Subject: manual changeover switch for standby-generator boards

We build distribution boards for farms, pumping stations and clinics with a standby generator. Today our fitters mount two separate switches and trust a label to keep mains and generator apart. We want one hand-operated three-pole changeover switch, I-0-II, for DIN rail. We need 30,000 a year.

It must carry 100 A at 690 V, 50 Hz, to IEC 60947-3, with 8 kV impulse, 1.5 kA for one second, and closing onto 2.1 kA peak. Losses should stay under 15 W. Each supply arrives on its own three terminals. The load terminals may stay separate, as we link them. Wires are copper, 2.5 to 35 mm².

The two supplies must never meet, at any handle angle. Contacts must make and break briskly however slowly the handle is turned. It stands upright at 0, with a quarter turn left for I and right for II. It should need no more than 2 Nm, though people will lean on it with 4 Nm. At 0 it must take a padlock with a 4 or 5 mm shackle, but not if a contact has welded.

It goes on TH35-7.5 rail and comes off with a screwdriver, or onto our drilled plates. These have two hole patterns, 52.5 mm apart, each with M5 holes at the top right and bottom left corners of a 35 by 85 mm rectangle. Width is six modules, 105 mm. Height may reach 105 mm and depth 130 mm from the plate. The board's cover sheet lies 55 mm from the plate, with a window 46 mm high. Mass: 0.8 kg at most.

Boards stand indoors. The switch must be finger-safe (IP20), and gets only a yearly clean and retightening.

The maker moulds electrical fittings. Tooling money is tight, so every extra mould counts, and assembly is by hand at benches. We aim at a factory cost below €30.

# The design

**Where the two supplies sit**

The worst failure is mains meeting generator, so I settle the layout around that. I could put the second switch behind the first. A switch body comes to 46 mm deep, and a second one would take the unit from about 115 to about 160 mm from the plate, against 130 allowed. One wide body with six poles fits, but it needs its own large mould and leaves nothing to share. Two identical three-pole switches side by side, each 52.4 mm wide, make 104.8 mm and match the two hole patterns. Base, cover, nose, carrier, cam and snap parts are then each moulded or cast from one tool and used in both. With tooling money this tight, that decides it.

Identical switches must close in the same direction of rotation, while the handle turns left for one and right for the other. A gear on the handle meshing with both spindles would turn both switches at once. Instead a selector on the handle shaft carries two crank pins at 12 mm radius. Each can draw one slotted rack 12 mm inward, and the rack turns a 13-tooth, module 1 pinion: 12 / 6.5 rad, or about 106°. The left rack has its teeth above its pinion and the right rack below, so both spindles close clockwise.

While one pin pulls, the other swings free in an open pocket and a sector on the selector bars the idle rack. The racks also butt. At 0 there is 12.2 mm between them and one stroke uses 12, so both cannot be drawn in. Every transfer passes through 0. A sprung shoe drops into a notch of the selector's star at each position, pressed by about 8 N at 0 and up to 28 N over the crest.

**Copper in a 17.5 mm pole**

8 kV asks for about 8 mm of air. A single break would need all of it in one stroke, and a flexible lead to the moving contact. A bridge with two breaks needs no lead, and 2 × 4.3 mm gives 8.6 mm. A further 1.1 mm presses the contact springs, so the carrier travels 5.4 mm.

The fixed contacts are copper strip, 9.2 × 3.2 mm. At 29 mm² that is 3.4 A/mm² at 100 A, and 1.5 kA for one second warms it by only about 13 K. Each bridge spring has a rate of about 6.6 N/mm and is pressed 2.9 mm when closed, which gives 19 N, or 9.5 N a tip. At 2.1 kA the current tries to lift each tip with about 10⁻⁷ × 2100² × 3.8 = 1.7 N, so they stay down. Tips are silver-nickel, 5 mm across. Two horned steel plates at each break split the arc into three, and each chamber vents through the floor to the back, away from the operator.

For the wire I use a steel cage drawn forward by an M5 screw that stands on the contact's tail. The opening is 9.6 × 8.4 mm, enough for stranded 35 mm² but not for every fine-stranded one, and closes to 0.6 mm. The screw does not travel, so its head stays captive under a 6.6 mm driver hole. The mouth is 11.8 mm wide and live metal ends 7 mm inside it.

**Taking the speed away from the hand**

A cam turned directly by the handle would close the contacts as slowly as the hand moves. One snap mechanism at the handle would need three resting places and would throw its energy through the gear's backlash. I put the snap in each switch's nose: a two-armed rotor between two sprung struts. Each spring works between about 38 N at off and 54 N at dead centre. Together they take in about 0.23 J on the way there, and the wipe of three contact springs needs 0.05 J. The spindle has 39° of play in the rotor, so the rotor can run ahead once it passes dead centre at 41°. It turns the cam, whose helical flanges drive the carrier. I estimate the tips are still about 2 mm apart when the springs take over.

The flanges run in forks, so the cam also pulls the contacts apart. If a tip has welded, the handle is meant to stop about 37° short of 0. There the lock pin is not over its hole, and the crank pin still has to pass a nib on the rack.

For the padlock, a slider in the handle pushes a 3 mm pin into the front cover. Its face then clears a 6.2 mm eye. The shackle blocks its return and leaves the pin at least 2 mm deep with a 4 mm shackle, or 3 mm with a 5 mm one.

**Materials and tools**

The housings are flame-retardant glass-filled nylon, injection moulded. Side slides are kept to the base, nose, front cover and handle, where sockets, rail hooks, latch grooves, catches and the eye need them. A welded contact loads the drive hardest. With 4 Nm on the handle the rotor's small dogs see about 85 MPa. Acetal would rub more lightly on nylon but yields at about 65 MPa, so the rotor is cast in zinc, which yields above 200 MPa. That slows the snap a little and leans more on the grease. The pinion's 5 mm stub sees about 154 MPa in torsion, too much for zinc, and its teeth would come near yield too, so it is moulded from steel powder, sintered and hardened. Cam and spindle pass on the same load and are a high-glass, flame-retardant polyphthalamide. Contacts and bridges come from progressive dies, which suits 360,000 fixed contacts a year and asks for a bend radius of 0.8 of the thickness. The racks are flat outlines 5 mm thick, so they are pressed and sintered and hold oil. The selector joins crank pins, sector, star, stop vane and journals in one zinc casting, which saves bench work. Springs are coiled. Tapping screws, M4 washers and the M2.5 × 16 shaft screw are bought.

**On the bench**

The latch slides into each base from the rail recess. Terminals, arc chutes, return springs and the loaded carrier with its cam go in from the front. The cover lies on top, and the nose, loaded with spindle, rotor and struts, clamps it with four screws. Two keys join the switches. The back plate, pinions and racks follow, with the timing marks pointing right. The handle, front cover and selector are built as one unit around the shaft and clipped on at 0.

**Check against the brief**

- Supplies never joined: met by the gear's geometry while the contacts are sound; the sequence is tested on every unit. With a welded contact it rests on the rack's nib, which is still too weak, and on the drive from pinion to cam, to be tested.
- Width 104.8 mm of 105, height 94 mm over the feet of 105: met. Depth is 112.9 mm, or 115.4 mm from the plate on the rail, of 130: met.
- Cover sheet: the shoulder reaches 52.4 mm from the plate on the rail, under the sheet at 55 mm, and the 44.8 mm nose passes the 46 mm window. Met.
- Rail and plate: the recess is 35.5 × 5 mm, and 5.5 mm slots fit both patterns. Met. Removal with one screwdriver: missed. Both latches must be drawn together, which takes two. Each latch needs a notch that holds it drawn. How its tail bends past the base's end wall to catch there, and how it is let go again, has to be worked out.
- Mass about 0.72 kg of 0.8: met.
- Wires 2.5 to 35 mm²: met by the cage's opening for stranded wire, at most 7.9 mm across against 8.4 mm, and each supply has three terminals of its own. Missed for fine-stranded 35 mm², which can be 9.2 mm across: mouth and cage must open further, and the room for that has to be worked out. Then it and pull-out are to be tested.
- Finger safety: mouths and driver holes are narrower than the 12 mm test finger; the IP20 test remains.
- 100 A, 690 V, 8 kV, 1.5 kA and 2.1 kA: sized for, to be type tested, above all breaking capacity and temperature rise.
- Loss: I estimate 11 W, mostly at the tips, since the copper gives only about 0.6 W a pole. To be tested.
- Brisk make and break: to be tested. Greased, the springs have a fair margin. At a friction of 0.2 it nearly vanishes, so the grease has to last for life. The mechanical endurance test must run on the first greasing and end with the snap still brisk.
- Handle torque: I estimate 1.3 to 1.5 Nm greased, inside 2 Nm, to be tested. Run dry it could reach 2.8 Nm, over the limit, so this too hangs on the grease and is measured again after the endurance test.
- 4 Nm on the stops: 4 / 0.0145 = 276 N on two ribs, about 18 MPa. On the lock it is 300 N on a 3 mm pin only 2 mm deep, 1.8 mm without its chamfer: about 55 MPa in the plastic. To be tested.
- Positions and padlock: I and II lie a quarter turn either side of 0, and the 6.2 mm eye takes 4 and 5 mm shackles. Met.
- No padlock on a welded contact: missed. The nib holds by estimate at 4 Nm, but 5 to 6 Nm could force it. The nib has to be reworked for a clear margin over 4 Nm. Its height and slope have to be worked out against the give in rack, pin and drive, so that the pin still passes freely when the contacts are sound. The drive from pinion to cam is made for 4 Nm. To be tested.
- Yearly care: terminal screws are reached from the front through the 6.6 mm driver holes, so retightening is met. Whether the mechanism can do without regreasing stays open until the endurance test.
- €30: not costed. Shared moulds, pressed racks and the one-piece selector serve it. Parts, bench time and each unit's share of the tools have to be added up before tools are ordered.

The model below still lacks the latches' notch, the stronger nib and the higher wire opening. All three must be in it and tested before release.

design.py (build123d, millimetres) builds the pieces and their assembly, and ends with product, the parts list, where each made piece names the folder of its shop programs. Its other words: bodies: what moves as one, the first standing still; joins: how the copies of a body hold; joints: a tree, each at 0 in the pose drawn; stops: copies that meet at the end of a range; couples: gears, screws, belts and cables; followers: pushed along until they touch; springs: their two ends; order: each copy with the way it comes from, and how far; show: about six seconds of the product at work; stands: false if it is held, hung or bolted down; mounted: what a wall, door or bench holds; yearly: how many are made in a year; spec: the ratings, loads, sizes and flows of such a product; tools: tool points with their payload. Part 1 of 2:

FILE: design.py
"""Three-pole I-0-II changeover switch disconnector, 100 A, for DIN rail.

Pieces are drawn with x across, y up and z toward the operator. Sizes in _Z count from the mounting plane.
"""
from math import acos, cos, degrees, hypot, pi, radians, sin, tan

from build123d import *


DRAFT, WEB, WALL, RIB, BARB = 0.6, 1.2, 1.6, 2, 1
PLAY, FIT = 0.2, 0.1

# Outline of one switch
WIDTH, HEIGHT, OVER_FEET, PITCH = 52.4, 75.5, 94, 17.5
SIDE, END = WIDTH / 2, HEIGHT / 2
FLOOR_Z, RIM_Z, SHOULDER_Z, NOSE_Z = 7, 46, 49.9, 62.2
NOSE_H, NOSE_R, NOSE_L = 44.8, 2, NOSE_Z - RIM_Z  # for the DIN 43880 panel window
DECK_T, DECK_X, ROOF = 1.9, SIDE - WALL - FIT, NOSE_L - WALL
GROOVE_W, GROOVE_DEEP, NOTCH_W, NOTCH_Z, BEAD_H = 2.6, 3, 3.4, 39.5, 0.3
MOUTH_W, MOUTH_H, MOUTH_Z, LEAD_PITCH = 11.8, 8.4, 20, 3.4
BLOCK_W, BLOCK_L, LEDGE_ROOT, LEDGE_TIP, DRIVER_D = 14.5, SHOULDER_Z - RIM_Z, 2.6, 1, 6.6
FOOT_T, FOOT_TIP, FOOT_SLOT, FIXING_Y, GUSSET_GAP, GUSSET_Y, GUSSET_Z = 2.5, 15.8, 5.5, 42.5, 13.2, 41, 6.4
SOCKET, SOCKET_DEEP, SOCKET_KEY, SOCKET_Y, REAR_SOCKET_Z, FRONT_SOCKET_Z = 4.5, 1.8, 3.2, 14.5, 14.5, 54
POLE_SLOT, POLE_SLOT_Z = 11, 59
STUB_T, STUB_Z, STUB_L = 5.2, 32, 6.4
CASE_Y, CASE_D, CASE_L, CASE_PILOT, CASE_SEAT, PILLAR_D, PILLAR_Z = 17.5, 2.2, 9.5, 1.75, 60.2, 4.5, 58.6  # case screws

# DIN foot for the IEC 60715 TH35-7.5 rail
RAIL_H, RAIL_Z, LIP_SLOT, REACH, HOOK_X, HOOK_W = 35.5, 5, 1.2, 2, 21, 7
LATCH_X, LATCH_W, LATCH_L, LATCH_WING, WING_L, WING_Z, LATCH_TRAVEL = PITCH / 2, 12.8, 25, 1.4, 12, 1.8, 2.5
LATCH_GRIP, LATCH_REACH, LATCH_BARB, PEG_Y, PEG_W, PEG_L = 0.8, 2.4, 1, -15, 5, 3

# Current path
STRIP_W, STRIP_T, STRIP_R, SEAT_GRIP = 9.2, 3.2, 2.6, 0.06
PAD_Y, PAD_Z, LEG_Y, TAIL_Z = 6.5, 8, 19, MOUTH_Z + MOUTH_H
LIVE_Y = 30.7  # in the wire mouths live metal ends here, out of a test finger's reach
PAD_TOP, TAIL_TOP = PAD_Z + STRIP_T, TAIL_Z + STRIP_T
TIP_D, TIP_T, TIP_Y, GAP, WIPE = 5, 1, 9.5, 4.3, 1.1
STROKE = GAP + WIPE
BRIDGE_W, BRIDGE_L, BRIDGE_FLAT, BRIDGE_END, BRIDGE_R, SHEAR_D, SHEAR_H = 10, 25, 11, 5.8, 2, 3.6, 1.8
BRIDGE_Z = PAD_TOP + 2 * TIP_T + GAP
CAGE_T, CAGE_R, CAGE_L, CAGE_W, CAGE_H, LAP_L, LAP_GAP, PILOT_D, PILOT_Y = 2, 1, 8, 9.6, 12.1, 8.4, 0.15, 2, -1
CAGE_TRAVEL, RELIEF_H = MOUTH_H - 0.6, MOUTH_H + 0.6
SCREW_Y, SCREW_D, SCREW_PITCH, SCREW_L, HEAD_D, HEAD_H = 28.7, 5, 0.8, 13.3, 8, 2.7
HEAD_SEAT = TAIL_TOP + SCREW_L + HEAD_H + PLAY - RIM_Z
RECESS = [(1.7, 2.3), (2.7, 1.2)]  # reach of the arms, depth

# Pole channels and arc chutes
CHANNEL_W, CHANNEL_END, NECK_Y, NECK_W, BAFFLE_Y, BAFFLE_W, VENT_W = 14.6, 33.2, 23.4, 10, 9.7, 10.8, 12
CHUTE_Y, SPLITTER_W, SPLITTER_T, SPLITTER_R, SPLITTER_ZS, SPLITTER_SPAN, ARC_GAP = 15, 11.2, 1, 0.2, (1.4, 3.7), (10.8, 16.7), 1

# Coil springs: wire, outside diameter, active coils, free and fitted length
CONTACT_SPRING = (0.8, 6.4, 3.5, 9.4, 7.6)
RETURN_SPRING = (0.3, 5, 5, 12.5, BRIDGE_Z - RIB - FLOOR_Z)
SNAP_SPRING = (1.1, 9, 4.5, 17.2, 11.3)
LATCH_SPRING = (0.5, 3.4, 12, 15.5, 12)
DETENT_SPRING = (0.7, 5, 10.5, 20.5, 17.8)
LOCK_SPRING = (0.4, 4.2, 8, 14, 11.6)

# Carrier and cam
TOWER_W, TOWER_L, SILL_L, WINDOW_L, BAR_T = 13.4, 15, 8, STRIP_T + CONTACT_SPRING[4], 3.5
LUG_D, LUG_RISE, FORK_PLAY, POST_W, PIP_D, PIP_H = 3.6, STROKE + 0.3, 0.3, 3.5, 4, 1
BAR_Z = BRIDGE_Z + WINDOW_L
RAMP = [(-14, 0), (9, 0), (41, GAP + 0.3), (52, STROKE), (90, STROKE)]  # angle, stroke: off, approach, wipe, on
PULL_RAMP = [(-20, 0), (-2.5, 0), (35, STROKE), (95, STROKE)]  # the flange's front face, which pulls the contacts apart
DRUM_R, DRUM_L, FLANGE_R, FLANGE_T = 7, RIM_Z - BAR_Z - BAR_T - LUG_RISE + STROKE, 10.5, 3.9
CAM_THROW, CAM_JOURNAL, THRUST_D, STOP_R, STOP_AT, STOP_ARC, STOP_H, BUFFER_ARC = 56, 10, 12, 10.2, 97, 35, 2.8, 20

# Snap action
THROW, DEAD_CENTRE, ROTOR_THROW = 90, 41, 88
SPINDLE_PLAY = 39  # lets the rotor fly from dead centre to full wipe, or full gap, while the hand stands still
DOG_R, DOG_GAP, DOG_H, CENTRE_D = 6.2, 110, 3, 5
SPINDLE_D, JOURNAL_D, DRIVE, DRIVE_R, DRIVE_L = 11, 9.6, 5, 0.3, 6.5
WING_FOOT, STRUT_Z = DECK_T + DOG_H + 2 * PLAY, DECK_T + 2 * DOG_H + PLAY
ROTOR_R, ARM_R, STOP_SHIFT, ANCHOR_R, ANCHOR_AT, THROAT, LIP_R = 7, 8.5, 1.3, 22.5, 34, 2.2, 0.5
ARM_AT, HORN_ARC, ARM_ARC, BRACE_AT = ANCHOR_AT + DEAD_CENTRE, 14, 40, 148
KNOB_D, NECK_T, NECK_L, SEAT_AT, FOLLOWER_W, FOLLOWER_H, STEM_L, STEM_T, STEM_H = 3, 1.3, 2.5, 3.7, 8.2, 4 * DOG_H, 18.7, 1, 4
WASHER_D, WASHER_BORE, WASHER_T, WASHER_SPAN, FOLLOWER_SWING = 9, 4.3, 0.8, [-2.9, 1.2], [-5, 132]

# Front cover
FRONT_H, FRONT_Z, FRONT_L, PANEL_W = 44, 69.5, 21.5, 45
PANEL_Z = FRONT_Z + FRONT_L
FRONT_END = [(47.6, 0), (45.9, 6.5), (43.2, 13)]
FRONT_WING = [FRONT_END[-1], (33, 16.3), (PANEL_W / 2, 19.2)]
CATCH_X, CATCH_W, CATCH_L, HOLE_Y, HOLE_D, TICK_X, TICK_PITCH = 26, 8, 2.3, 18, 2.8, 17.5, 1.3

# Changeover gear
PLATE_W, PLATE_Z, PLINTH_W, PLINTH_H, GUIDE_L = 90.8, FRONT_Z + RIB, 84, 37.6, 3
PLINTH_L, FIX_Y, FIX_D, FIX_L, FIX_BOSS, FIX_PILOT = PLATE_Z - NOSE_Z, 14.5, 2.9, 9.5, 6.5, 2.4
MODULE, TEETH, SHIFT, FLANK, BACKLASH, GEAR_T, PINION_HUB = 1, 13, 0.3, 20, 0.2, 5, 7.8
CRANK_R, CRANK_D, BAR_R, BAR_ARC, RACK_H, RACK_END, RACK_TEETH = 12, 5, 8.4, 68, 36, 41.5, 6
NIB_AT, NIB_R, MARK_D, MARK_X, MARK_DEEP = 18, 0.3, 1.5, 3.8, 0.4
DISC_Z, DISC_R, DISC_T, PIVOT_D, HUB_D = PLATE_Z + GEAR_T + PLAY, 19.9, 2.4, 5.5, 13
STAR_W, STAR_L, STAR_R, STAR_Z, VANE_W, VANE_STOPS = 13.4, 21, 1.2, 85.5, 4, (12.5, 16.5)
DETENT_W, DETENT_L, DETENT_Z, DETENT_H, DETENT_NOSE, DETENT_FLOOR = 23.4, 11.4, DISC_Z + DISC_T + PLAY, 6, 1.8, 1
DETENT_LIFT = hypot(STAR_W / 2 - STAR_R, STAR_L / 2 - STAR_R) + STAR_R - STAR_W / 2 + DETENT_NOSE
SOCKET_Z, SHAFT_Z, SHAFT_L, KEY_D, KEY_AT = 81, 81.5, 21.5, 2, 18.5
TIE_D, TIE_PITCH, TIE_L, TIE_TAP, TIE_DRILL = 2.5, 0.45, 16, 5.5, 7  # the screw that ties handle, hub and selector together

# Handle, from the back of its dial
DIAL_Z, DIAL_R, DIAL_RIM, DIAL_CROWN, BACKING_T = PANEL_Z + 1.3, 14.4, 3.2, 5.2, 1
GRIP_L, GRIP_TOP_R, GRIP_CHAMFER, GRIP_DRAFT = 16, 13.3, 2, 2
GRIP_SIDE = [(8.8, -16.6), (6.8, 0), (8.4, 15)]
EYE_Y, EYE_AT, EYE_T, EYE_W, EYE_H, EYE_D, FLUTE_L = -10, 14.3, 2, 10.8, 4.6, 6.2, 17
TAB = [(13.5, 0), (15.3, 0.2), (16, 1.2), (15.3, 3.2), (13.5, 3.4)]
SLIDER_R, SLIDER_W, SLIDER_FLARE, SLIDER_L, SLIDER_LIP, SLIDER_TRAVEL = 16.6, 11.4, 13.6, 7.1, 0.7, 6.5
BOSS, BOSS_L, TOE_W, LOCK_Y, LOCK_PAD = 9, 4, 6, -13.4, 2
LOCK_PIN_D, LOCK_PIN_L, LOCK_HEAD_D, LOCK_HEAD_H = 3, 14.7, 4.4, 1


def level(z):
    return Plane.XY.offset(z)


def polar(r, angle):
    return r * cos(radians(angle)), r * sin(radians(angle))


def mirrored(*points):
    """A whole outline from its right half."""
    return [*points, *((-x, *rest) for x, *rest in points[::-1])]


def poles():
    return GridLocations(PITCH, 0, 3, 1)


def both_ends():
    return PolarLocations(0, 2)


def pillars():
    return GridLocations(PITCH, 2 * CASE_Y, 2, 2)


def block(x, y, z, mode=Mode.ADD):
    """A box between limits; a single number is a width about the middle."""
    spans = [s if isinstance(s, tuple) else (-s / 2, s / 2) for s in (x, y, z)]
    with Locations(tuple((a + b) / 2 for a, b in spans)):
        Box(*(abs(b - a) for a, b in spans), mode=mode)


def post(d, z0, z1, draft=0, mode=Mode.ADD):
    """A round boss or hole, d across at z0 and narrowing toward z1."""
    size = dict(height=abs(z1 - z0), rotation=(180 * (z1 < z0), 0, 0), mode=mode)
    with Locations((0, 0, (z0 + z1) / 2)):
        if draft:
            Cone(d / 2, d / 2 - size["height"] * tan(radians(draft)), **size)
        else:
            Cylinder(d / 2, **size)


def sector(r, start, arc):
    with BuildSketch(mode=Mode.PRIVATE) as pie:
        with BuildLine():
            CenterArc((0, 0), r, start, arc)
            Polyline(polar(r, start + arc), (0, 0), polar(r, start))
        make_face()
    return pie.sketch


def square_post(side, z0, z1, draft):
    """A square boss or socket, side across at z0 and narrowing toward z1."""
    with BuildPart(mode=Mode.PRIVATE) as square:
        with BuildSketch(level(z0)):
            Rectangle(side, side)
        extrude(amount=z1 - z0, taper=draft)
    return square.part


def dogs(r, start, arc, bore):
    """Two opposite dogs of a clutch."""
    with BuildSketch(mode=Mode.PRIVATE) as pair:
        add([sector(r, start + turn, arc) for turn in (0, 180)])
        Circle(bore / 2, mode=Mode.SUBTRACT)
    return pair.sketch


def side_sockets(z):
    """Keyed sockets in both sides, for an added pole or a joining key."""
    with BuildPart(mode=Mode.PRIVATE) as sockets:
        with GridLocations(WIDTH, 2 * SOCKET_Y, 2, 2), Locations((0, 0, z)):
            block(2 * SOCKET_DEEP, SOCKET, SOCKET)
            block(2 * SOCKET_DEEP, WALL, (0, SOCKET_KEY))
    return sockets.part


def feet():
    """Two slotted feet for M5 screws, with gussets."""
    root, tip = SIDE - PITCH, OVER_FEET / 2
    with BuildPart(mode=Mode.PRIVATE) as foot:
        with BuildSketch():
            Polygon((-root, END - GROOVE_DEEP), (root, END - GROOVE_DEEP), (root, END), (FOOT_TIP / 2, tip),
                    (-FOOT_TIP / 2, tip), (-root, END), align=None)
            Rectangle(PITCH - GROOVE_W, HEIGHT, mode=Mode.SUBTRACT)
            with Locations((0, tip)):
                SlotCenterToCenter(2 * (tip - FIXING_Y), FOOT_SLOT, 90, mode=Mode.SUBTRACT)
                RegularPolygon(FOOT_SLOT / 2 + 1, 4, mode=Mode.SUBTRACT)
        extrude(amount=GUSSET_Z)
        with BuildSketch(Plane.XZ.offset(-tip)):
            with Locations((0, FOOT_T)):
                Rectangle(GUSSET_GAP, GUSSET_Z, align=(Align.CENTER, Align.MIN))
        extrude(amount=tip - END, taper=DRAFT, mode=Mode.SUBTRACT)
        with BuildSketch(Plane.YZ):
            Polygon((GUSSET_Y, GUSSET_Z), (tip, FOOT_T + PLAY), (tip, GUSSET_Z), align=None)
        extrude(amount=PITCH, both=True, mode=Mode.SUBTRACT)
    return [Rot(0, 0, angle) * Pos(PITCH, 0) * foot.part for angle in (0, 180)]


def make_base():
    contact, leg, way = make_fixed_contact(), LEG_Y + STRIP_T, LATCH_W + 2 * (LATCH_WING + PLAY)
    near, far, throat = RAIL_H / 2 + RIB, END - GROOVE_DEEP - WALL, LIVE_Y + 3 * PLAY
    with BuildPart() as base:
        block(WIDTH, HEIGHT, (0, RIM_Z))
        with both_ends():  # creepage grooves
            with GridLocations(PITCH, 0, 4, 1):
                block(GROOVE_W, (END - GROOVE_DEEP, END), (FOOT_T, RIM_Z), Mode.SUBTRACT)
                block(NOTCH_W, (END - GROOVE_DEEP, END), (NOTCH_Z, RIM_Z), Mode.SUBTRACT)
            with GridLocations(3 * PITCH, 0, 2, 1):
                block(GROOVE_W, (END - GROOVE_DEEP, END), (0, FOOT_T), Mode.SUBTRACT)
        with BuildSketch(level(RIM_Z)):  # wire mouths, which funnel into the cages
            with both_ends(), poles():
                Polygon(*mirrored((CAGE_W / 2, SCREW_Y), (CAGE_W / 2, throat), (MOUTH_W / 2, END - WALL), (MOUTH_W / 2, END + 1)), align=None)
        extrude(amount=MOUTH_Z - RIM_Z, taper=DRAFT, mode=Mode.SUBTRACT)
        fillet([e for e in base.edges().filter_by(Axis.X).filter_by_position(Axis.Z, MOUTH_Z - FIT, MOUTH_Z + FIT) if abs(e.center().Y) > far], 1)
        with both_ends(), poles():  # sunk panels leave a bead along each groove
            block(MOUTH_W - 0.6, (END - BEAD_H, END), (GUSSET_Z, MOUTH_Z), Mode.SUBTRACT)
        with BuildSketch(level(RIM_Z)):  # room for the cages' laps and the cover's tabs
            with poles():
                Rectangle(CHANNEL_W, 2 * CHANNEL_END)
                Rectangle(MOUTH_W, HEIGHT)
        extrude(amount=TAIL_Z - RIM_Z, taper=DRAFT, mode=Mode.SUBTRACT)
        with BuildSketch(level(RIM_Z)):  # pole channels; baffles screen the carrier and keep the splitter plates in
            with poles():
                Rectangle(CHANNEL_W, 2 * throat)
                for y, gap, rib in (NECK_Y, NECK_W, WALL), (BAFFLE_Y, BAFFLE_W, WEB):
                    with GridLocations(CHANNEL_W, 2 * y, 2, 2):
                        Rectangle(CHANNEL_W - gap, rib, mode=Mode.SUBTRACT)
        extrude(amount=FLOOR_Z - RIM_Z, taper=DRAFT, mode=Mode.SUBTRACT)
        with BuildSketch(level(FLOOR_Z)):  # saddles under the contacts' tails
            with GridLocations(0, 2 * NECK_Y, 1, 2):
                Rectangle(WIDTH - WALL, 2 * (NECK_Y - leg) + FIT)
        extrude(amount=TAIL_Z - PLAY - FLOOR_Z, taper=DRAFT)
        with both_ends(), poles():
            add(contact, mode=Mode.SUBTRACT)
        with BuildSketch(level(FLOOR_Z)):  # bosses behind the sockets
            with GridLocations(WIDTH - 2 * SOCKET_DEEP, 2 * SOCKET_Y, 2, 2):
                Rectangle(2 * WEB, SOCKET + 4)
        extrude(amount=REAR_SOCKET_Z + SOCKET - FLOOR_Z, taper=DRAFT)
        with both_ends():  # seats that pinch the contacts' pads
            block(WIDTH - 2 * WALL, (PAD_Y - WALL, BAFFLE_Y), (FLOOR_Z, PAD_Z + RIB))
            block(WIDTH - 2 * WALL, (CHUTE_Y, CHUTE_Y + WALL), (FLOOR_Z, PAD_TOP + 1))
            with poles():
                block(STRIP_W - SEAT_GRIP, (PAD_Y, LEG_Y), (PAD_Z, PAD_TOP + 1), Mode.SUBTRACT)
                block(STRIP_W + 1, (PAD_Y, CHUTE_Y), (FLOOR_Z, PAD_Z))
        with pillars():  # pillars for the case screws
            post(PILLAR_D, PILLAR_Z, FLOOR_Z, -0.5)
            post(CASE_PILOT, PILLAR_Z, CASE_SEAT - CASE_L - 1, mode=Mode.SUBTRACT)
        with GridLocations(2 * PITCH, 0, 2, 1):
            post(PIP_D, FLOOR_Z, FLOOR_Z + PIP_H)
        for across, keel in (WIDTH + 2, STUB_Z), (2 * PITCH, BAR_Z - RIB):  # carrier guides, open in the sides as windows
            with BuildSketch(level(RIM_Z)):
                Rectangle(across, STUB_T + 4 * PLAY)
            extrude(amount=keel - STROKE - 3 * PLAY - RIM_Z, taper=DRAFT, mode=Mode.SUBTRACT)
        with BuildSketch(level(RIM_Z)):  # room for the cam
            Circle(FLANGE_R + 2 * PLAY)
            Rectangle(2 * PITCH, FLANGE_R + WALL)
        extrude(amount=-DRUM_L - PLAY, taper=DRAFT, mode=Mode.SUBTRACT)
        add(side_sockets(REAR_SOCKET_Z), mode=Mode.SUBTRACT)
        with BuildSketch():  # recess and fixed hooks for the TH35 rail
            Rectangle(WIDTH + 2, RAIL_H)
        extrude(amount=RAIL_Z, taper=DRAFT, mode=Mode.SUBTRACT)
        with BuildSketch(Plane.YZ.offset(HOOK_X), Plane.YZ.offset(-HOOK_X)):
            with Locations((RAIL_H / 2, 0)):
                Polygon((0, 0), (1, RAIL_Z - LIP_SLOT), (-REACH, RAIL_Z - LIP_SLOT), (-REACH, REACH), align=None)
        extrude(amount=HOOK_W / 2, both=True)
        with BuildSketch():  # a pocket behind each terminal
            with GridLocations(PITCH, near + far, 3, 2):
                Rectangle(CHANNEL_W, far - near)
            with Locations((LATCH_X, -END)):
                Rectangle(way + 2 * WEB, HEIGHT, mode=Mode.SUBTRACT)
        extrude(amount=RAIL_Z, taper=DRAFT, mode=Mode.SUBTRACT)
        with BuildSketch(level(RAIL_Z)):  # each arc chamber vents into its own pocket, clear of the latch
            with GridLocations(PITCH, near + leg, 3, 2):
                Rectangle(VENT_W, leg - near - PLAY)
            with Locations((LATCH_X, -END)):
                Rectangle(way + 2 * WALL, HEIGHT, mode=Mode.SUBTRACT)
        extrude(amount=FLOOR_Z - RAIL_Z, mode=Mode.SUBTRACT)
        with BuildSketch():  # the mouths' sills are cored out
            with GridLocations(PITCH, throat + END, 3, 2):
                Rectangle(MOUTH_W, END - throat - 2 * WALL)
        extrude(amount=MOUTH_Z - WALL, taper=DRAFT, mode=Mode.SUBTRACT)
        with Locations((LATCH_X, -RAIL_H / 2)):  # the latch's way, and a peg that seats its spring and stops it
            block(LATCH_W + 2 * PLAY, 2 * LATCH_L, (0, RAIL_Z), Mode.SUBTRACT)
            block(way, 2 * LATCH_L, (WING_Z - PLAY, RAIL_Z), Mode.SUBTRACT)
            block(PEG_W, (PEG_Y - PEG_L, PEG_Y), (WING_Z + PLAY, RAIL_Z))
        add(feet())
    return base.part


def make_terminal_cover():
    contact, row = make_fixed_contact(), NOSE_H / 2 + PLAY
    with BuildPart() as cover:
        block(2 * DECK_X, 2 * row, (0, DECK_T))
        with BuildSketch(Plane.YZ):  # sloping ledges
            Polygon((row, 0), (END, 0), (END, LEDGE_TIP), (row, LEDGE_ROOT), align=None)
            mirror(about=Plane.YZ)
        extrude(amount=SIDE, both=True)
        with BuildSketch(level(LEDGE_TIP)):  # a raised block over each terminal
            with GridLocations(PITCH, END + row, 3, 2):
                Rectangle(BLOCK_W, END - row)
        extrude(amount=BLOCK_L - LEDGE_TIP, taper=2)
        fillet([e for e in cover.edges().group_by(Axis.Z)[-1] if abs(e.center().Y) > END - PLAY], 0.8)
        with GridLocations(PITCH, 2 * SCREW_Y, 3, 2):  # each screw is captive behind a smaller hole
            post(HEAD_D + 2 * PLAY, 0, HEAD_SEAT, mode=Mode.SUBTRACT)
            with Locations((0, 0, BLOCK_L)):
                CounterSinkHole(DRIVER_D / 2, DRIVER_D / 2 + PLAY, BLOCK_L, 90)
        with GridLocations(PITCH, HEIGHT - 2 * WALL - RIB - PLAY, 3, 2), GridLocations(LEAD_PITCH, 0, 4, 1):  # cored out
            block(LEAD_PITCH - WEB - PLAY, RIB, (0, BLOCK_L - WALL), Mode.SUBTRACT)
        with BuildSketch():  # tabs that form the front edge of the wire mouths
            with GridLocations(PITCH, HEIGHT - WALL, 3, 2):
                Rectangle(MOUTH_W - PLAY, WALL)
        extrude(amount=TAIL_Z - RIM_Z, taper=DRAFT)
        chamfer([e for e in cover.edges().group_by(Axis.Z)[0] if e.length < WALL], 0.6)
        with BuildSketch():  # ribs behind the tabs lead the wire under the contact
            with GridLocations(PITCH, CHANNEL_END + END - 1, 3, 2), GridLocations(LEAD_PITCH, 0, 3, 1):
                Rectangle(WEB, END - 1 - CHANNEL_END)
        extrude(amount=TAIL_Z - RIM_Z, taper=DRAFT)
        with BuildSketch():  # gusseted ribs clamp the contacts on their saddles
            with both_ends(), poles():
                with Locations((0, NECK_Y + PLAY)):
                    Rectangle(STRIP_W, WALL)
                with Locations((0, (LEG_Y + NECK_Y + PLAY) / 2)), GridLocations(STRIP_W - WEB, 0, 2, 1):
                    Rectangle(WEB, NECK_Y - LEG_Y - PLAY)
        extrude(amount=TAIL_Z - RIM_Z, taper=DRAFT)
        with both_ends(), poles():
            add(Pos(0, 0, -RIM_Z) * contact, mode=Mode.SUBTRACT)
            block(STRIP_W - 2 * (WEB + PLAY), (LEG_Y - WEB - RIB, LEG_Y - WEB - FIT), (-RIB, 0))  # locates the arc chute
            block(RIB, (SCREW_Y - HEAD_D / 2, SCREW_Y - DRIVER_D / 2 + 0.3), (HEAD_SEAT, BLOCK_L - PLAY))  # nib in the screw hole
        with BuildSketch():  # skirts that lengthen the creepage from screw to screw
            with GridLocations(PITCH, 2 * SCREW_Y, 3, 2), GridLocations(CHANNEL_W - 1 - 2 * PLAY, 0, 2, 1):
                Rectangle(1, CAGE_L + 2 * PLAY)
        extrude(amount=-2.4)
        post(CAM_JOURNAL + PLAY, 0, DECK_T, mode=Mode.SUBTRACT)
        with pillars():
            post(PILLAR_D + 2 * PLAY, 0, DECK_T, mode=Mode.SUBTRACT)
        with BuildSketch():  # the cam's stops
            add([dogs(STOP_R, at, BUFFER_ARC, 2 * (DRUM_R + PLAY)) for at in (STOP_AT + STOP_ARC, STOP_AT - CAM_THROW - BUFFER_ARC)])
        extrude(amount=-STOP_H)
    return cover.part


def make_nose():
    with BuildSketch() as lips:
        with Locations((0, THROAT / 2 + LIP_R)):
            Circle(LIP_R)
            Polygon((0, -LIP_R), (11, 2.2), (3.4, 10), (FIT - LIP_R, 0), align=None)
        mirror(about=Plane.XZ)
        Polygon((1.3, 2.6), (11, 5), (4.8, 11.6), align=None, mode=Mode.SUBTRACT)
    with BuildPart() as nose:
        with BuildSketch(Plane.YZ):
            Trapezoid(NOSE_H, NOSE_L, 90 - DRAFT, align=(Align.CENTER, Align.MIN))
        extrude(amount=SIDE, both=True)
        fillet(nose.edges().filter_by(Axis.X).group_by(Axis.Z)[-1], NOSE_R)
        with BuildSketch():
            Rectangle(WIDTH - 2 * WALL, NOSE_H - 2 * WALL)
            with GridLocations(WIDTH, NOSE_H, 2, 2):  # floors of the sockets
                Rectangle(2 * (SOCKET_DEEP + WEB), NOSE_H - 2 * SOCKET_Y + SOCKET + 2, mode=Mode.SUBTRACT)
            with both_ends(), Locations((-STOP_SHIFT, NOSE_H / 2)):  # ribs that stop the rotor and back the deck
                Rectangle(WEB, NOSE_H - 2 * (ROTOR_R + 2 * PLAY), mode=Mode.SUBTRACT)
            with PolarLocations(ARM_R + WALL, 2, BRACE_AT):  # braces against the cam's thrust
                Rectangle(SIDE, WEB, align=(Align.MIN, Align.CENTER), mode=Mode.SUBTRACT)
            with PolarLocations(ANCHOR_R, 2, ANCHOR_AT):  # two lips guide each toggle's stem and seat its washer
                add(lips.sketch, mode=Mode.SUBTRACT)
        extrude(amount=ROOF, taper=DRAFT, mode=Mode.SUBTRACT)
        block(WIDTH - 2 * WALL, NOSE_H, (0, DECK_T), Mode.SUBTRACT)
        with BuildSketch():  # tongues that form the front edge of the side windows
            with GridLocations(WIDTH - WALL, 0, 2, 1):
                Rectangle(WALL, STUB_T + 3 * PLAY)
        extrude(amount=STUB_Z + STUB_L + PLAY - RIM_Z, taper=DRAFT)
        with GridLocations(WIDTH, 0, 2, 1), Locations((0, 0, POLE_SLOT_Z - RIM_Z)):  # clip slots for an added pole
            block(1.4, POLE_SLOT, 1.8, Mode.SUBTRACT)
        add(side_sockets(FRONT_SOCKET_Z - RIM_Z), mode=Mode.SUBTRACT)
        post(JOURNAL_D + PLAY, ROOF, NOSE_L, mode=Mode.SUBTRACT)
        with GridLocations(0, 2 * FIX_Y, 1, 2):  # screw bosses
            post(FIX_BOSS, ROOF, NOSE_L - FIX_L - PLAY, 1)
            post(FIX_PILOT, NOSE_L, NOSE_L - FIX_L + 1, DRAFT, Mode.SUBTRACT)
        with pillars():  # sunk seats of the case screws
            post(PILLAR_D + 2 * WALL, ROOF, PILLAR_Z - RIM_Z)
            post(PILLAR_D + PLAY, NOSE_L, CASE_SEAT - RIM_Z, mode=Mode.SUBTRACT)
            post(CASE_D + PLAY, NOSE_L, 0, mode=Mode.SUBTRACT)
    return nose.part


def make_joining_key():  # a dowel shut in between the two bases
    with BuildPart() as key:
        with BuildSketch():
            Rectangle(SOCKET - PLAY, SOCKET - PLAY)
            Circle(1, mode=Mode.SUBTRACT)
        extrude(amount=SOCKET_DEEP - FIT, both=True)
    return key.part


def make_rail_latch():  # catches the TH35 rail's lower lip
    top, lip, heel, out = RAIL_Z - PLAY, RAIL_Z - LIP_SLOT, PEG_Y + LATCH_TRAVEL, RAIL_H / 2 - END
    with BuildPart() as latch:
        with BuildSketch(Plane.YZ):  # a lead-in, a shoulder that presses on the rail's edge, and barbs on a springy tail
            Polygon((-LATCH_L, PLAY), (0, PLAY), (LATCH_REACH, lip - 0.5), (LATCH_REACH, lip), (LATCH_GRIP, lip), (LATCH_GRIP, top),
                    (heel, top), (heel, WING_Z), (out, WING_Z), (out, RAIL_Z + LATCH_BARB), (out - 0.5, RAIL_Z + LATCH_BARB),
                    (out - WALL, top), (out - WALL, WING_Z), (-LATCH_L, WING_Z), align=None)
        extrude(amount=LATCH_W / 2, both=True)
        block(LATCH_W + 2 * LATCH_WING, (-WING_L, 0), (WING_Z, top))
        pocket = LATCH_SPRING[1] + FIT
        block(pocket + PLAY, (PEG_Y - PLAY, PEG_Y + LATCH_SPRING[4]), (top - pocket, top), Mode.SUBTRACT)
        block(PEG_W + 2 * PLAY, (-LATCH_L, heel), (WING_Z, FLOOR_Z), Mode.SUBTRACT)  # way for the base's peg
        with GridLocations(LATCH_W - 2 * WEB - RIB, 0, 2, 1):  # cored out
            block(RIB, (heel + RIB, -RIB), (WING_Z, top), Mode.SUBTRACT)
        with BuildSketch():  # screwdriver slot
            with Locations((0, 2.3 - LATCH_L)):
                SlotOverall(8.5, WALL)
        extrude(amount=FLOOR_Z, mode=Mode.SUBTRACT)
    return latch.part


def make_fixed_contact():
    half = STRIP_T / 2
    with BuildPart() as contact:
        with BuildSketch(Plane.YZ):
            with BuildLine():
                FilletPolyline((PAD_Y, PAD_Z + half), (LEG_Y + half, PAD_Z + half), (LEG_Y + half, TAIL_Z + half), (LIVE_Y, TAIL_Z + half),
                               radius=STRIP_R + half)
            trace(line_width=STRIP_T)
        extrude(amount=STRIP_W / 2, both=True)
    return contact.part


def make_arc_chute():  # holds the splitter plates, screens the contact's leg and clamps its pad under the cover
    with BuildPart() as chute:
        block(STRIP_W - PLAY, (CHUTE_Y, LEG_Y), (0, RIM_Z - PAD_TOP))
        fillet(chute.edges().filter_by(Axis.X).group_by(Axis.Z)[0].sort_by(Axis.Y)[-1], STRIP_R)
        block(STRIP_W - PLAY - 2 * WEB, (CHUTE_Y, LEG_Y - WEB), (SPLITTER_ZS[0], RIM_Z), Mode.SUBTRACT)
        for z in SPLITTER_ZS:
            block(STRIP_W, SPLITTER_SPAN, (z, z + SPLITTER_T), Mode.SUBTRACT)
    return chute.part


def splitter_outline():
    """Two horns round the bridge's end draw the arc in; a tongue lies between the chute's cheeks."""
    (tip, back), notch, tongue = SPLITTER_SPAN, BRIDGE_L / 2 + ARC_GAP, STRIP_W / 2 - WEB - PLAY
    return mirrored((BRIDGE_END / 2 + 0.7, notch), (BRIDGE_END / 2 + 1.5, tip), (SPLITTER_W / 2, tip), (SPLITTER_W / 2, back),
                    (tongue, back), (tongue, back + 0.7))


def make_splitter_plate():
    with BuildPart() as plate:
        with BuildSketch():
            Polygon(*splitter_outline(), align=None)
        extrude(amount=SPLITTER_T)
        fillet(plate.edges().filter_by(Axis.Z), SPLITTER_R)
    return plate.part


def make_clamp_cage():  # a folded box, tapped M5 through its lapped ends, for 2.5 to 35 mm2 at 2 Nm
    with BuildPart() as cage:
        with BuildSketch(Plane.XZ):
            for way, high in (1, CAGE_H + CAGE_T + LAP_GAP), (-1, CAGE_H):
                with BuildLine():
                    inner, outer = (FilletPolyline((0, -t), (way * (CAGE_W / 2 + t), -t), (way * (CAGE_W / 2 + t), high + t),
                                                   (-way * LAP_L / 2, high + t), radius=CAGE_R + t) for t in (0, CAGE_T))
                    Line(inner @ 0, outer @ 0)
                    Line(inner @ 1, outer @ 1)
                make_face()
        extrude(amount=CAGE_L / 2, both=True)
        post(SCREW_D, CAGE_H / 2, 2 * CAGE_H, mode=Mode.SUBTRACT)
        block(2 * CAGE_W, (LIVE_Y - SCREW_Y, CAGE_L), (-CAGE_T, RELIEF_H), Mode.SUBTRACT)  # cut back behind the wire mouth
        with Locations((CAGE_W / 2, PILOT_Y, CAGE_H / 2)):  # pilot hole of the die
            Cylinder(PILOT_D / 2, CAGE_W, rotation=(0, 90, 0), mode=Mode.SUBTRACT)
    return cage.part


def screw_profile(shank):
    """Half section of the terminal screw, from the middle of its tip to the bottom of its recess."""
    r, flat, rim, top, deep = shank / 2, 1.9, HEAD_D / 2, SCREW_L + HEAD_H, RECESS[0][1]
    return [(0, 0), (flat, 0), (r, r - flat), (r, SCREW_L), (rim - 0.3, SCREW_L), (rim, SCREW_L + 0.3), (rim, top - 0.6),
            (rim - 0.3, top - 0.2), (rim - 0.9, top), (2, top), (1.2, top - 0.7), (1.2, top - deep), (0, top - deep - 0.4)]


def recess_outline(reach):
    """A size 2 type Z cross recess: four arms, with a short ray between each two."""
    arm = [reach - 0.5j, reach + 0.5j, 1.2 + 0.5j, 0.6 * reach * (1 + 1j), 0.5 + 1.2j]
    return [((p * 1j ** k).real, (p * 1j ** k).imag) for k in range(4) for p in arm]


def make_terminal_screw():
    with BuildPart() as screw:
        with BuildSketch(Plane.XZ):
            Polygon(*screw_profile(SCREW_D), align=None)
        revolve()
        for reach, deep in RECESS:
            with BuildSketch(level(SCREW_L + HEAD_H)):
                Polygon(*recess_outline(reach), align=None)
            extrude(amount=-deep, mode=Mode.SUBTRACT)
    return screw.part


def bridge_outline():
    return mirrored((BRIDGE_END / 2, -BRIDGE_L / 2), (BRIDGE_W / 2, -BRIDGE_FLAT / 2), (BRIDGE_W / 2, BRIDGE_FLAT / 2), (BRIDGE_END / 2, BRIDGE_L / 2))


def make_bridge():
    with BuildPart() as bridge:
        with BuildSketch():
            Polygon(*bridge_outline(), align=None)
        extrude(amount=STRIP_T)
        fillet(bridge.edges().filter_by(Axis.Z), BRIDGE_R)
        post(SHEAR_D, STRIP_T, STRIP_T + SHEAR_H)  # half-sheared: a peg for the spring, a pit for the carrier's pin
        post(SHEAR_D, 0, SHEAR_H, mode=Mode.SUBTRACT)
    return bridge.part


def make_contact_tip():
    with BuildPart() as tip:
        post(TIP_D, 0, TIP_T)
        chamfer(tip.edges().sort_by(Axis.Z)[-1], 0.3)
    return tip.part


def make_carrier():
    roof, top, window = WINDOW_L + BAR_T, RIM_Z - BRIDGE_Z - FORK_PLAY, BRIDGE_W + PLAY + FIT
    rear_lug = roof + LUG_RISE - LUG_D / 2
    front_lug = rear_lug + LUG_D + FLANGE_T + FORK_PLAY
    lug_x, post_x, up = DRUM_R + FORK_PLAY, PITCH - TOWER_W / 2, (Align.CENTER, Align.MIN)
    with BuildPart() as carrier:
        with BuildSketch(Plane.XZ):  # a tower for each pole, whose cheeks shutter the slots in the base's walls
            with GridLocations(2 * PITCH, 0, 2, 1):
                Rectangle(TOWER_W, top, align=up)
                Rectangle(window, top, align=up, mode=Mode.SUBTRACT)
            with poles():
                Rectangle(TOWER_W, roof, align=up)
                Rectangle(window, WINDOW_L, align=up, mode=Mode.SUBTRACT)
        extrude(amount=TOWER_L / 2, both=True, taper=DRAFT)
        with BuildSketch(Plane.XZ):  # sills that lift the bridges
            with poles():
                Rectangle(TOWER_W, 2 * RIB)
                Rectangle(window, RIB, align=up, mode=Mode.SUBTRACT)
        extrude(amount=SILL_L / 2, both=True, taper=DRAFT)
        with both_ends():  # keels, stubs that drive an added pole, and forks that straddle the cam's flanges
            block((TOWER_W / 2 - 1, post_x + 1), STUB_T, (WINDOW_L - RIB, roof - FIT))
            block((PITCH + TOWER_W / 2 - 1, SIDE - PLAY), STUB_T, (STUB_Z - BRIDGE_Z, STUB_Z + STUB_L - BRIDGE_Z))
            block((post_x, post_x + POST_W), STUB_T, (roof - 1, top))
            block((lug_x, post_x), LUG_D, (WINDOW_L, rear_lug))
            block((lug_x, post_x), LUG_D, (front_lug, top))
            with Locations([((lug_x + post_x) / 2, 0, z) for z in (rear_lug, front_lug)]):
                Cylinder(LUG_D / 2, post_x - lug_x, rotation=(0, 90, 0))
        with poles():  # pips for springs and bridges
            post(PIP_D, WINDOW_L + 1, WINDOW_L - PIP_H)
            post(SHEAR_D - PLAY, -1, SHEAR_H - FIT)
        with GridLocations(2 * PITCH, 0, 2, 1):
            post(PIP_D, -1, -RIB - PIP_H)
    return carrier.part


def cam_flange(inner, outer, low, high, ramp=RAMP):
    """Helical ramps and dwells; low and high count from the flange's rear face."""
    with BuildPart(mode=Mode.PRIVATE) as flange:
        for (start, before), (end, after) in zip(ramp, ramp[1:]):
            with BuildSketch(Plane.XZ.rotated((0, 0, end))):
                with Locations((inner, STROKE - after + low - DRUM_L)):
                    Rectangle(outer - inner, high - low, align=Align.MIN)
            if after > before:
                helix = Edge.make_helix((after - before) * 360 / (end - start), after - before, inner, lefthand=True)
                sweep(path=helix.rotate(Axis.Z, end).translate((0, 0, STROKE - after - DRUM_L)), is_frenet=True)
            else:
                revolve(axis=-Axis.Z, revolution_arc=end - start)
    return [flange.part.rotate(Axis.Z, angle) for angle in (0, 180)]


def make_cam():
    bore = DRUM_R - RIB
    with BuildPart() as flanges:
        add(cam_flange(bore - 0.5, FLANGE_R, 0, FLANGE_T + 1))
        add(cam_flange(bore - 1, FLANGE_R + 1, FLANGE_T, 2 * FLANGE_T, PULL_RAMP), mode=Mode.SUBTRACT)
    with BuildPart() as cam:
        post(2 * DRUM_R, -DRUM_L, -PLAY, DRAFT)
        add(cam_flange(bore - 0.5, FLANGE_R, -STROKE - 1, 1), mode=Mode.SUBTRACT)
        add(flanges.part)
        with BuildSketch(level(-STOP_H)):  # stop lugs
            add(dogs(STOP_R, STOP_AT, STOP_ARC, 2 * bore))
        extrude(amount=STOP_H - PLAY)
        post(THRUST_D, -PLAY, 0)  # bears under the deck
        post(CAM_JOURNAL, 0, DECK_T)
        with BuildSketch(level(DECK_T)):  # wings by which the rotor throws it and then holds it on its stop
            add(dogs(CAM_JOURNAL / 2 - FIT, 1 - DOG_GAP / 2, DOG_GAP - ROTOR_THROW + CAM_THROW - 1.5, CENTRE_D / 2))
            Circle(CENTRE_D / 2)
        extrude(amount=DOG_H)
        post(2 * bore, -DRUM_L - 1, -STOP_H + PLAY, 1, Mode.SUBTRACT)
        post(CENTRE_D, -STOP_H, 0, mode=Mode.SUBTRACT)
    return cam.part


def make_snap_rotor():  # a two-armed crank between two sprung toggles
    rib = WEB / 2 + FIT
    with BuildPart() as rotor:
        for way in 1, -1:
            end = STRUT_Z + way * FOLLOWER_H / 2
            post(2 * ROTOR_R, STRUT_Z, end, DRAFT)
            with BuildSketch(level(STRUT_Z)):  # the arms meet the nose's ribs at off, the fins at on
                with both_ends():
                    Polygon(polar(ROTOR_R - PLAY, ARM_AT - ARM_ARC), polar(ARM_R + PLAY, ARM_AT - HORN_ARC), (rib - STOP_SHIFT, ARM_R),
                            (rib - STOP_SHIFT, CENTRE_D), align=None)
                with PolarLocations(ARM_R, 2, 90 + ROTOR_THROW), Locations((0, STOP_SHIFT + rib)):
                    Rectangle(DOG_H, RIB, align=(Align.MAX, Align.MIN))
            extrude(amount=end - STRUT_Z, taper=DRAFT)
            post(SPINDLE_D + PLAY, STRUT_Z, end, -DRAFT, Mode.SUBTRACT)
            with PolarLocations(ARM_R, 2, ARM_AT):
                post(KNOB_D + FIT, STRUT_Z, end, -DRAFT, Mode.SUBTRACT)
        with BuildSketch(level(STRUT_Z)):  # the wings of spindle and cam lie between these
            add(dogs(DOG_R, DOG_GAP / 2, 180 - DOG_GAP, CENTRE_D + 2 * PLAY))
        extrude(amount=-2 * DOG_H, taper=DRAFT)
    return rotor.part


def make_spindle():
    with BuildPart() as spindle:
        post(SPINDLE_D, ROOF, WING_FOOT, DRAFT)
        with BuildSketch(level(WING_FOOT)):  # leaves two wings
            add(dogs(DOG_R, DOG_GAP / 2, 180 - DOG_GAP + SPINDLE_PLAY, CENTRE_D))
        extrude(amount=DOG_H, mode=Mode.SUBTRACT)
        post(2, WING_FOOT, STRUT_Z, 1, Mode.SUBTRACT)
        post(JOURNAL_D, ROOF, NOSE_L - PLAY)
        add(square_post(DRIVE + FIT, NOSE_L, NOSE_L - DRIVE_L - PLAY, 1), mode=Mode.SUBTRACT)  # for a 5 square drive
    return spindle.part


def make_snap_follower():  # a toggle's strut: a knob in the rotor, a seat for the spring, and a stem
    with BuildPart() as follower:
        with BuildSketch():
            Polygon(*mirrored((NECK_T / 2, 0), (NECK_T / 2, NECK_L), (FOLLOWER_W / 2, SEAT_AT - 0.9), (FOLLOWER_W / 2, SEAT_AT)), align=None)
        extrude(amount=FOLLOWER_H / 2, both=True, taper=DRAFT)
        for way in 1, -1:
            post(KNOB_D, 0, way * FOLLOWER_H / 2, DRAFT)
        with Locations((0, SEAT_AT + 0.5, 0)):
            Cylinder(SNAP_SPRING[1] / 2 - SNAP_SPRING[0] - FIT, WALL, rotation=(90, 0, 0))
        block(STEM_T, (SEAT_AT, STEM_L), STEM_H)
    return follower.part


def make_snap_washer():  # ISO 7089
    with BuildPart() as washer:
        post(WASHER_D, 0, WASHER_T)
        Hole(WASHER_BORE / 2)
    return washer.part


def make_back_plate():
    edge, way = FRONT_H / 2 - WALL - FIT, 2 * (RACK_END + PLAY)
    with BuildPart() as plate:
        block(PLATE_W, 2 * edge, (-RIB, 0))
        with BuildSketch(level(-RIB)):  # plinth that stands on the noses
            RectangleRounded(PLINTH_W, PLINTH_H, 2 * WALL)
            RectangleRounded(PLINTH_W - 2 * WALL, PLINTH_H - 2 * WALL, WALL, mode=Mode.SUBTRACT)
        extrude(amount=RIB - PLINTH_L, taper=DRAFT)
        with BuildSketch():  # rack guides and their end stops
            Rectangle(way + 2 * WALL, RACK_H + 2 * (PLAY + WALL))
            Rectangle(way, RACK_H + PLAY + FIT, mode=Mode.SUBTRACT)
        extrude(amount=GUIDE_L)
        with GridLocations(WIDTH, 0, 2, 1):  # pinion bearings
            post(PINION_HUB + 2 * RIB, -RIB, -PLINTH_L, DRAFT)
            post(PINION_HUB + PLAY, 0, -PLINTH_L, 1, Mode.SUBTRACT)
        with GridLocations(WIDTH, 2 * FIX_Y, 2, 2):  # the screws are sunk under the racks
            post(FIX_BOSS + RIB, -RIB, -PLINTH_L, DRAFT)
            post(FIX_BOSS - 0.5, 0, RIB - PLINTH_L, DRAFT, Mode.SUBTRACT)
            post(FIX_D + 0.4, 0, -PLINTH_L, mode=Mode.SUBTRACT)
        CounterSinkHole((PIVOT_D + FIT) / 2, PIVOT_D / 2 + 0.4, RIB, 90)
        with BuildSketch(Plane.YZ.offset(CATCH_X), Plane.YZ.offset(-CATCH_X)):  # catches for the front cover
            with Locations((edge, 0)):
                Polygon((-WALL, 0), (BARB + FIT, 0), (BARB + FIT, 0.6), (0, CATCH_L - FIT), (-WEB, CATCH_L - FIT), align=None)
            mirror(about=Plane.YZ)
        extrude(amount=CATCH_W / 2 - PLAY, both=True)
    return plate.part


def gear_outline(inset):
    """The pinion's involute teeth, drawn in by inset all round."""
    pitch_r = MODULE * TEETH / 2
    base_r = pitch_r * cos(radians(FLANK))
    root_r, tip_r = pitch_r + MODULE * (SHIFT - 1.25) - inset, pitch_r + MODULE * (SHIFT + 1) - inset
    thick = MODULE * (pi / 2 + 2 * SHIFT * tan(radians(FLANK))) - 2 * inset

    def involute(r):
        return tan(acos(base_r / r)) - acos(base_r / r)

    flank = [(r, degrees(thick / 2 / pitch_r + involute(pitch_r) - involute(r))) for r in (base_r, (base_r + tip_r) / 2, tip_r)]
    with BuildSketch(mode=Mode.PRIVATE) as gear:
        with BuildLine():
            for k in range(TEETH):
                at, foot = 360 * k / TEETH, flank[0][1] + 1
                rise, fall = ([polar(r, at + way * half) for r, half in flank] for way in (-1, 1))
                Line(polar(root_r, at - foot), rise[0])
                ThreePointArc(*rise)
                Line(rise[-1], fall[-1])
                ThreePointArc(*fall[::-1])
                Polyline(fall[0], polar(root_r, at + foot), polar(root_r, at + 360 / TEETH - foot))
        make_face()
    return gear.face()


def make_pinion():
    with BuildPart() as pinion:
        loft([gear_outline(0), level(GEAR_T) * gear_outline(GEAR_T * tan(radians(1)))], ruled=True)
        post(PINION_HUB, 0, FIT - PLINTH_L, 1)
        with BuildSketch(level(FIT - PLINTH_L)):
            RectangleRounded(DRIVE, DRIVE, DRIVE_R)
        extrude(amount=-DRIVE_L, taper=1)
        post(4.2, GEAR_T, RIB - PLINTH_L, 2, Mode.SUBTRACT)
        with Locations((MARK_X, 0)):  # timing mark: on both pinions it points to the right at 0
            post(MARK_D, GEAR_T, GEAR_T - MARK_DEEP, 15, Mode.SUBTRACT)
    return pinion.part


def rack(way):
    """A slotted yoke with a fork round its pinion. The two yokes butt, so that only one can be drawn in."""
    root_y, face, wall = MODULE * (TEETH / 2 + SHIFT + 1.25), CRANK_R / 2 + FIT, CRANK_R + CRANK_D / 2 + FIT
    nib = Vector(polar(way * (CRANK_R + CRANK_D / 2), -way * NIB_AT))
    with BuildPart() as yoke:
        with BuildSketch():
            with Locations((way * (face + RACK_END) / 2, 0)):
                RectangleRounded(RACK_END - face, RACK_H, 0.8)
            with Locations((way * RACK_END, 0)):
                SlotCenterToCenter(2 * (RACK_END - SIDE), 2 * root_y, mode=Mode.SUBTRACT)
                Rectangle(2 * (RACK_END - SIDE + pi * MODULE), 2 * root_y, mode=Mode.SUBTRACT)
            with Locations((0, (wall + nib.Y) / 2)):  # the idle crank pin swings here
                RectangleRounded(2 * wall, wall - nib.Y, CRANK_D / 2, mode=Mode.SUBTRACT)
            with Locations((way * CRANK_R, 0)):
                SlotCenterToCenter(2 * CRANK_R, CRANK_D + PLAY, 90, mode=Mode.SUBTRACT)
                Circle(PIVOT_D / 2 + PLAY + FIT, mode=Mode.SUBTRACT)
            with Locations(nib):  # the pin sends the rack home over a nib, which stops the handle if a contact is welded
                add(sector(CRANK_D + PLAY, 45 + 90 * way, 90), mode=Mode.SUBTRACT)
                Polygon((0, 0), (way, -1), (way, 1 / tan(radians(NIB_AT))), align=None)
            fillet(vertices().sort_by_distance(nib)[0], NIB_R)
            Circle(BAR_R + PLAY, mode=Mode.SUBTRACT)
            # teeth above the left pinion and below the right one: both switches close clockwise
            with Locations([(way * (SIDE + pi * MODULE * (k - 1)) - pi * MODULE / 4, -way * root_y) for k in range(RACK_TEETH)]):
                Trapezoid(MODULE * (pi / 2 + 2.5 * tan(radians(FLANK))) - BACKLASH, 2.25 * MODULE, 90 - FLANK,
                          rotation=90 - 90 * way, align=(Align.CENTER, Align.MIN))
        extrude(amount=GEAR_T)
    return yoke.part


def make_left_rack():
    return rack(-1)


def make_right_rack():
    return rack(1)


def make_selector():
    x, y = STAR_W / 2, STAR_L / 2
    with BuildPart() as star:  # a notch for the detent at I, 0 and II
        with BuildSketch(level(DISC_T)):
            Polygon((x, -y), (x, -x), (x - DETENT_NOSE, 0), (x, x), (x, y), (0, y - DETENT_NOSE), (-x, y), (-x, -y),
                    (0, DETENT_NOSE - y), align=None)
        extrude(amount=STAR_Z - DISC_Z - DISC_T, taper=DRAFT)
        fillet([e for e in star.edges() if abs(e.center().Y) > y - PLAY], STAR_R)
    with BuildPart() as selector:
        post(2 * DISC_R, DISC_T, 0, 1)
        with GridLocations(2 * CRANK_R, 0, 2, 1):  # a crank pin for each rack's slot
            post(CRANK_D, 0, PLAY - GEAR_T, 1)
        chamfer(selector.edges().group_by(Axis.Z)[0], 0.5)
        with BuildSketch():  # bars the idle rack
            add(sector(BAR_R, -90 - BAR_ARC / 2, BAR_ARC))
        extrude(amount=PLAY - GEAR_T, taper=1)
        post(PIVOT_D + FIT, 0, FRONT_Z - DISC_Z, DRAFT)
        add(star.part)
        with BuildSketch(level(DISC_T)):  # a vane that meets the stops
            Rectangle(DISC_R - 1, VANE_W, align=(Align.MAX, Align.CENTER))
        extrude(amount=STAR_Z - DISC_Z - DISC_T, taper=DRAFT)
        with GridLocations(STAR_W - 6, STAR_L - 8.6, 2, 2):  # cored out
            post(3, STAR_Z - DISC_Z, DISC_T, 2, Mode.SUBTRACT)
        post(JOURNAL_D, STAR_Z - DISC_Z, DIAL_Z - BACKING_T - DISC_Z, DRAFT)
        post(TIE_D + 0.4, FRONT_Z - DISC_Z, SOCKET_Z - DISC_Z, DRAFT, Mode.SUBTRACT)
        add(square_post(DRIVE + FIT, SOCKET_Z - DISC_Z, DIAL_Z - DISC_Z, -DRAFT), mode=Mode.SUBTRACT)
    return selector.part


def make_detent():  # a sprung shoe that turns the selector on to its next notch
    pocket = DETENT_SPRING[1] + 2 * PLAY
    with BuildPart() as detent:
        with BuildSketch():
            RectangleRounded(DETENT_L, DETENT_W, 0.8, align=(Align.MIN, Align.CENTER))
            Polygon((0, STAR_W / 2), (-DETENT_NOSE, 0), (0, -STAR_W / 2), align=None)
        extrude(amount=DETENT_H, taper=DRAFT)
        with BuildSketch(level(DETENT_H)):
            with Locations((DETENT_L, 0)):
                Rectangle(2 * (DETENT_L - DETENT_FLOOR + FIT), pocket)
            with Locations((DETENT_L / 2, 0)), GridLocations(0, (DETENT_W + pocket) / 2, 1, 2):
                RectangleRounded(DETENT_L - 2 * WALL, (DETENT_W - pocket) / 2 - 2 * WALL, 0.8)
        extrude(amount=-DETENT_SPRING[1], taper=DRAFT, mode=Mode.SUBTRACT)
    return detent.part


def make_shaft():
    with BuildPart() as shaft:
        with BuildSketch():
            RectangleRounded(DRIVE, DRIVE, DRIVE_R)
        extrude(amount=SHAFT_L)
        post(TIE_D, 0, TIE_TAP, mode=Mode.SUBTRACT)
        post(TIE_D - TIE_PITCH, 0, TIE_DRILL, mode=Mode.SUBTRACT)
        with Locations((0, 0, KEY_AT)):  # the handle is moulded through this hole
            Cylinder(KEY_D / 2, DRIVE, rotation=(0, 90, 0), mode=Mode.SUBTRACT)
    return shaft.part


def front_shape(inset):
    """The front cover's body, or with an inset the room inside it."""
    with BuildPart(mode=Mode.PRIVATE) as shape:
        with BuildSketch(Plane.XZ):
            with BuildLine():
                Polyline((0, -PLINTH_L), (FRONT_END[0][0] + 1, -PLINTH_L), FRONT_END[0])
                ThreePointArc(*FRONT_END)
                ThreePointArc(*FRONT_WING)
                Polyline(FRONT_WING[-1], (PANEL_W / 2 - PLAY, FRONT_L), (0, FRONT_L))
                mirror(about=Plane.YZ)
            make_face()
            if inset:
                offset(amount=-inset)
        extrude(amount=FRONT_H, both=True)
        with BuildSketch(Plane.YZ):
            Trapezoid(FRONT_H - 2 * inset, FRONT_L, 90 - DRAFT, align=(Align.CENTER, Align.MIN))
        extrude(amount=WIDTH, both=True, mode=Mode.INTERSECT)
    return shape.part

def make_front_cover():
    with BuildPart() as room:
        add(front_shape(WALL))
        with BuildSketch(level(FRONT_L)):  # ribs that keep racks and pinions down
            with GridLocations(WIDTH, 0, 2, 1):
                Rectangle(1.3, RACK_H)
        extrude(amount=DISC_Z - PANEL_Z, taper=DRAFT, mode=Mode.SUBTRACT)
        with BuildSketch(level(FRONT_L)):  # stops for the selector's vane, which also guide the detent
            with Locations([(VANE_W / 2 - FIT, way * y) for y in VANE_STOPS for way in (1, -1)]):
                Rectangle(SIDE - VANE_W / 2, 1.3, align=(Align.MIN, Align.CENTER))
        extrude(amount=DETENT_Z + PLAY - PANEL_Z, taper=DRAFT, mode=Mode.SUBTRACT)
        with BuildSketch(level(FRONT_L)):  # bosses for selector and lock pin, and ribs over the detent
            Circle(HUB_D / 2)
            Rectangle(LOCK_PIN_D + 2 * RIB, FRONT_H / 2 - 4, align=(Align.CENTER, Align.MAX))
            with GridLocations(0, DETENT_SPRING[1], 1, 2):
                Rectangle(SIDE, 1.3, align=(Align.MIN, Align.CENTER))
        extrude(amount=STAR_Z + FIT - PANEL_Z, taper=DRAFT, mode=Mode.SUBTRACT)
    with BuildPart() as cover:
        add(front_shape(0))
        fillet(cover.edges().filter_by_position(Axis.Z, 1, FRONT_L), 0.4)
        add(room.part, mode=Mode.SUBTRACT)
        with BuildSketch(level(FRONT_L)):  # selector bearing, and the hole that takes the lock pin at 0
            Circle((JOURNAL_D + PLAY + FIT) / 2)
            with Locations((0, LOCK_Y)):
                Circle(LOCK_PIN_D / 2 + PLAY)
        extrude(amount=STAR_Z - PANEL_Z, taper=DRAFT, mode=Mode.SUBTRACT)
        with Locations((0, HOLE_Y, FRONT_L)):
            CounterSinkHole(HOLE_D / 2, HOLE_D / 2 + 0.3, WALL, 90)
        with GridLocations(2 * CATCH_X, FRONT_H, 2, 2):
            block(CATCH_W, 2 * RIB, (RIB, RIB + CATCH_L), Mode.SUBTRACT)
        with Locations([(x, 0, FRONT_L) for x in (-TICK_X, TICK_X, TICK_X + TICK_PITCH)]):  # position ticks
            block(0.6, 3, (-0.4, 0), Mode.SUBTRACT)
    return cover.part


def grip_body():
    """The waisted grip, before its ends are shaped."""
    left = [(-x, y) for x, y in GRIP_SIDE[::-1]]
    with BuildPart(mode=Mode.PRIVATE) as grip:
        with BuildSketch():
            with BuildLine():
                ThreePointArc(*GRIP_SIDE)
                Line(GRIP_SIDE[-1], left[0])
                ThreePointArc(*left)
                Line(left[-1], GRIP_SIDE[0])
            make_face()
        extrude(amount=GRIP_L, taper=GRIP_DRAFT)
        fillet(grip.edges().group_by(Axis.Z)[-1].filter_by(GeomType.LINE, reverse=True), 0.6)
    return grip.part


def slider_outline(grow, radius):
    """The lock slider's section, with a guide groove in each side."""
    near, far, top = SLIDER_W / 2 + grow, SLIDER_FLARE / 2 + grow, EYE_Y - PLAY + grow
    with BuildSketch(mode=Mode.PRIVATE) as outline:
        Polygon((-far, -SLIDER_R - 1), (far, -SLIDER_R - 1), (near, top), (-near, top), align=None)
        Circle(radius, mode=Mode.INTERSECT)
        with Locations((0, LOCK_Y)), GridLocations(SLIDER_FLARE, 0, 2, 1):
            Rectangle(2.8 - 2 * grow, WALL - 2 * grow, mode=Mode.SUBTRACT)
    return outline.sketch
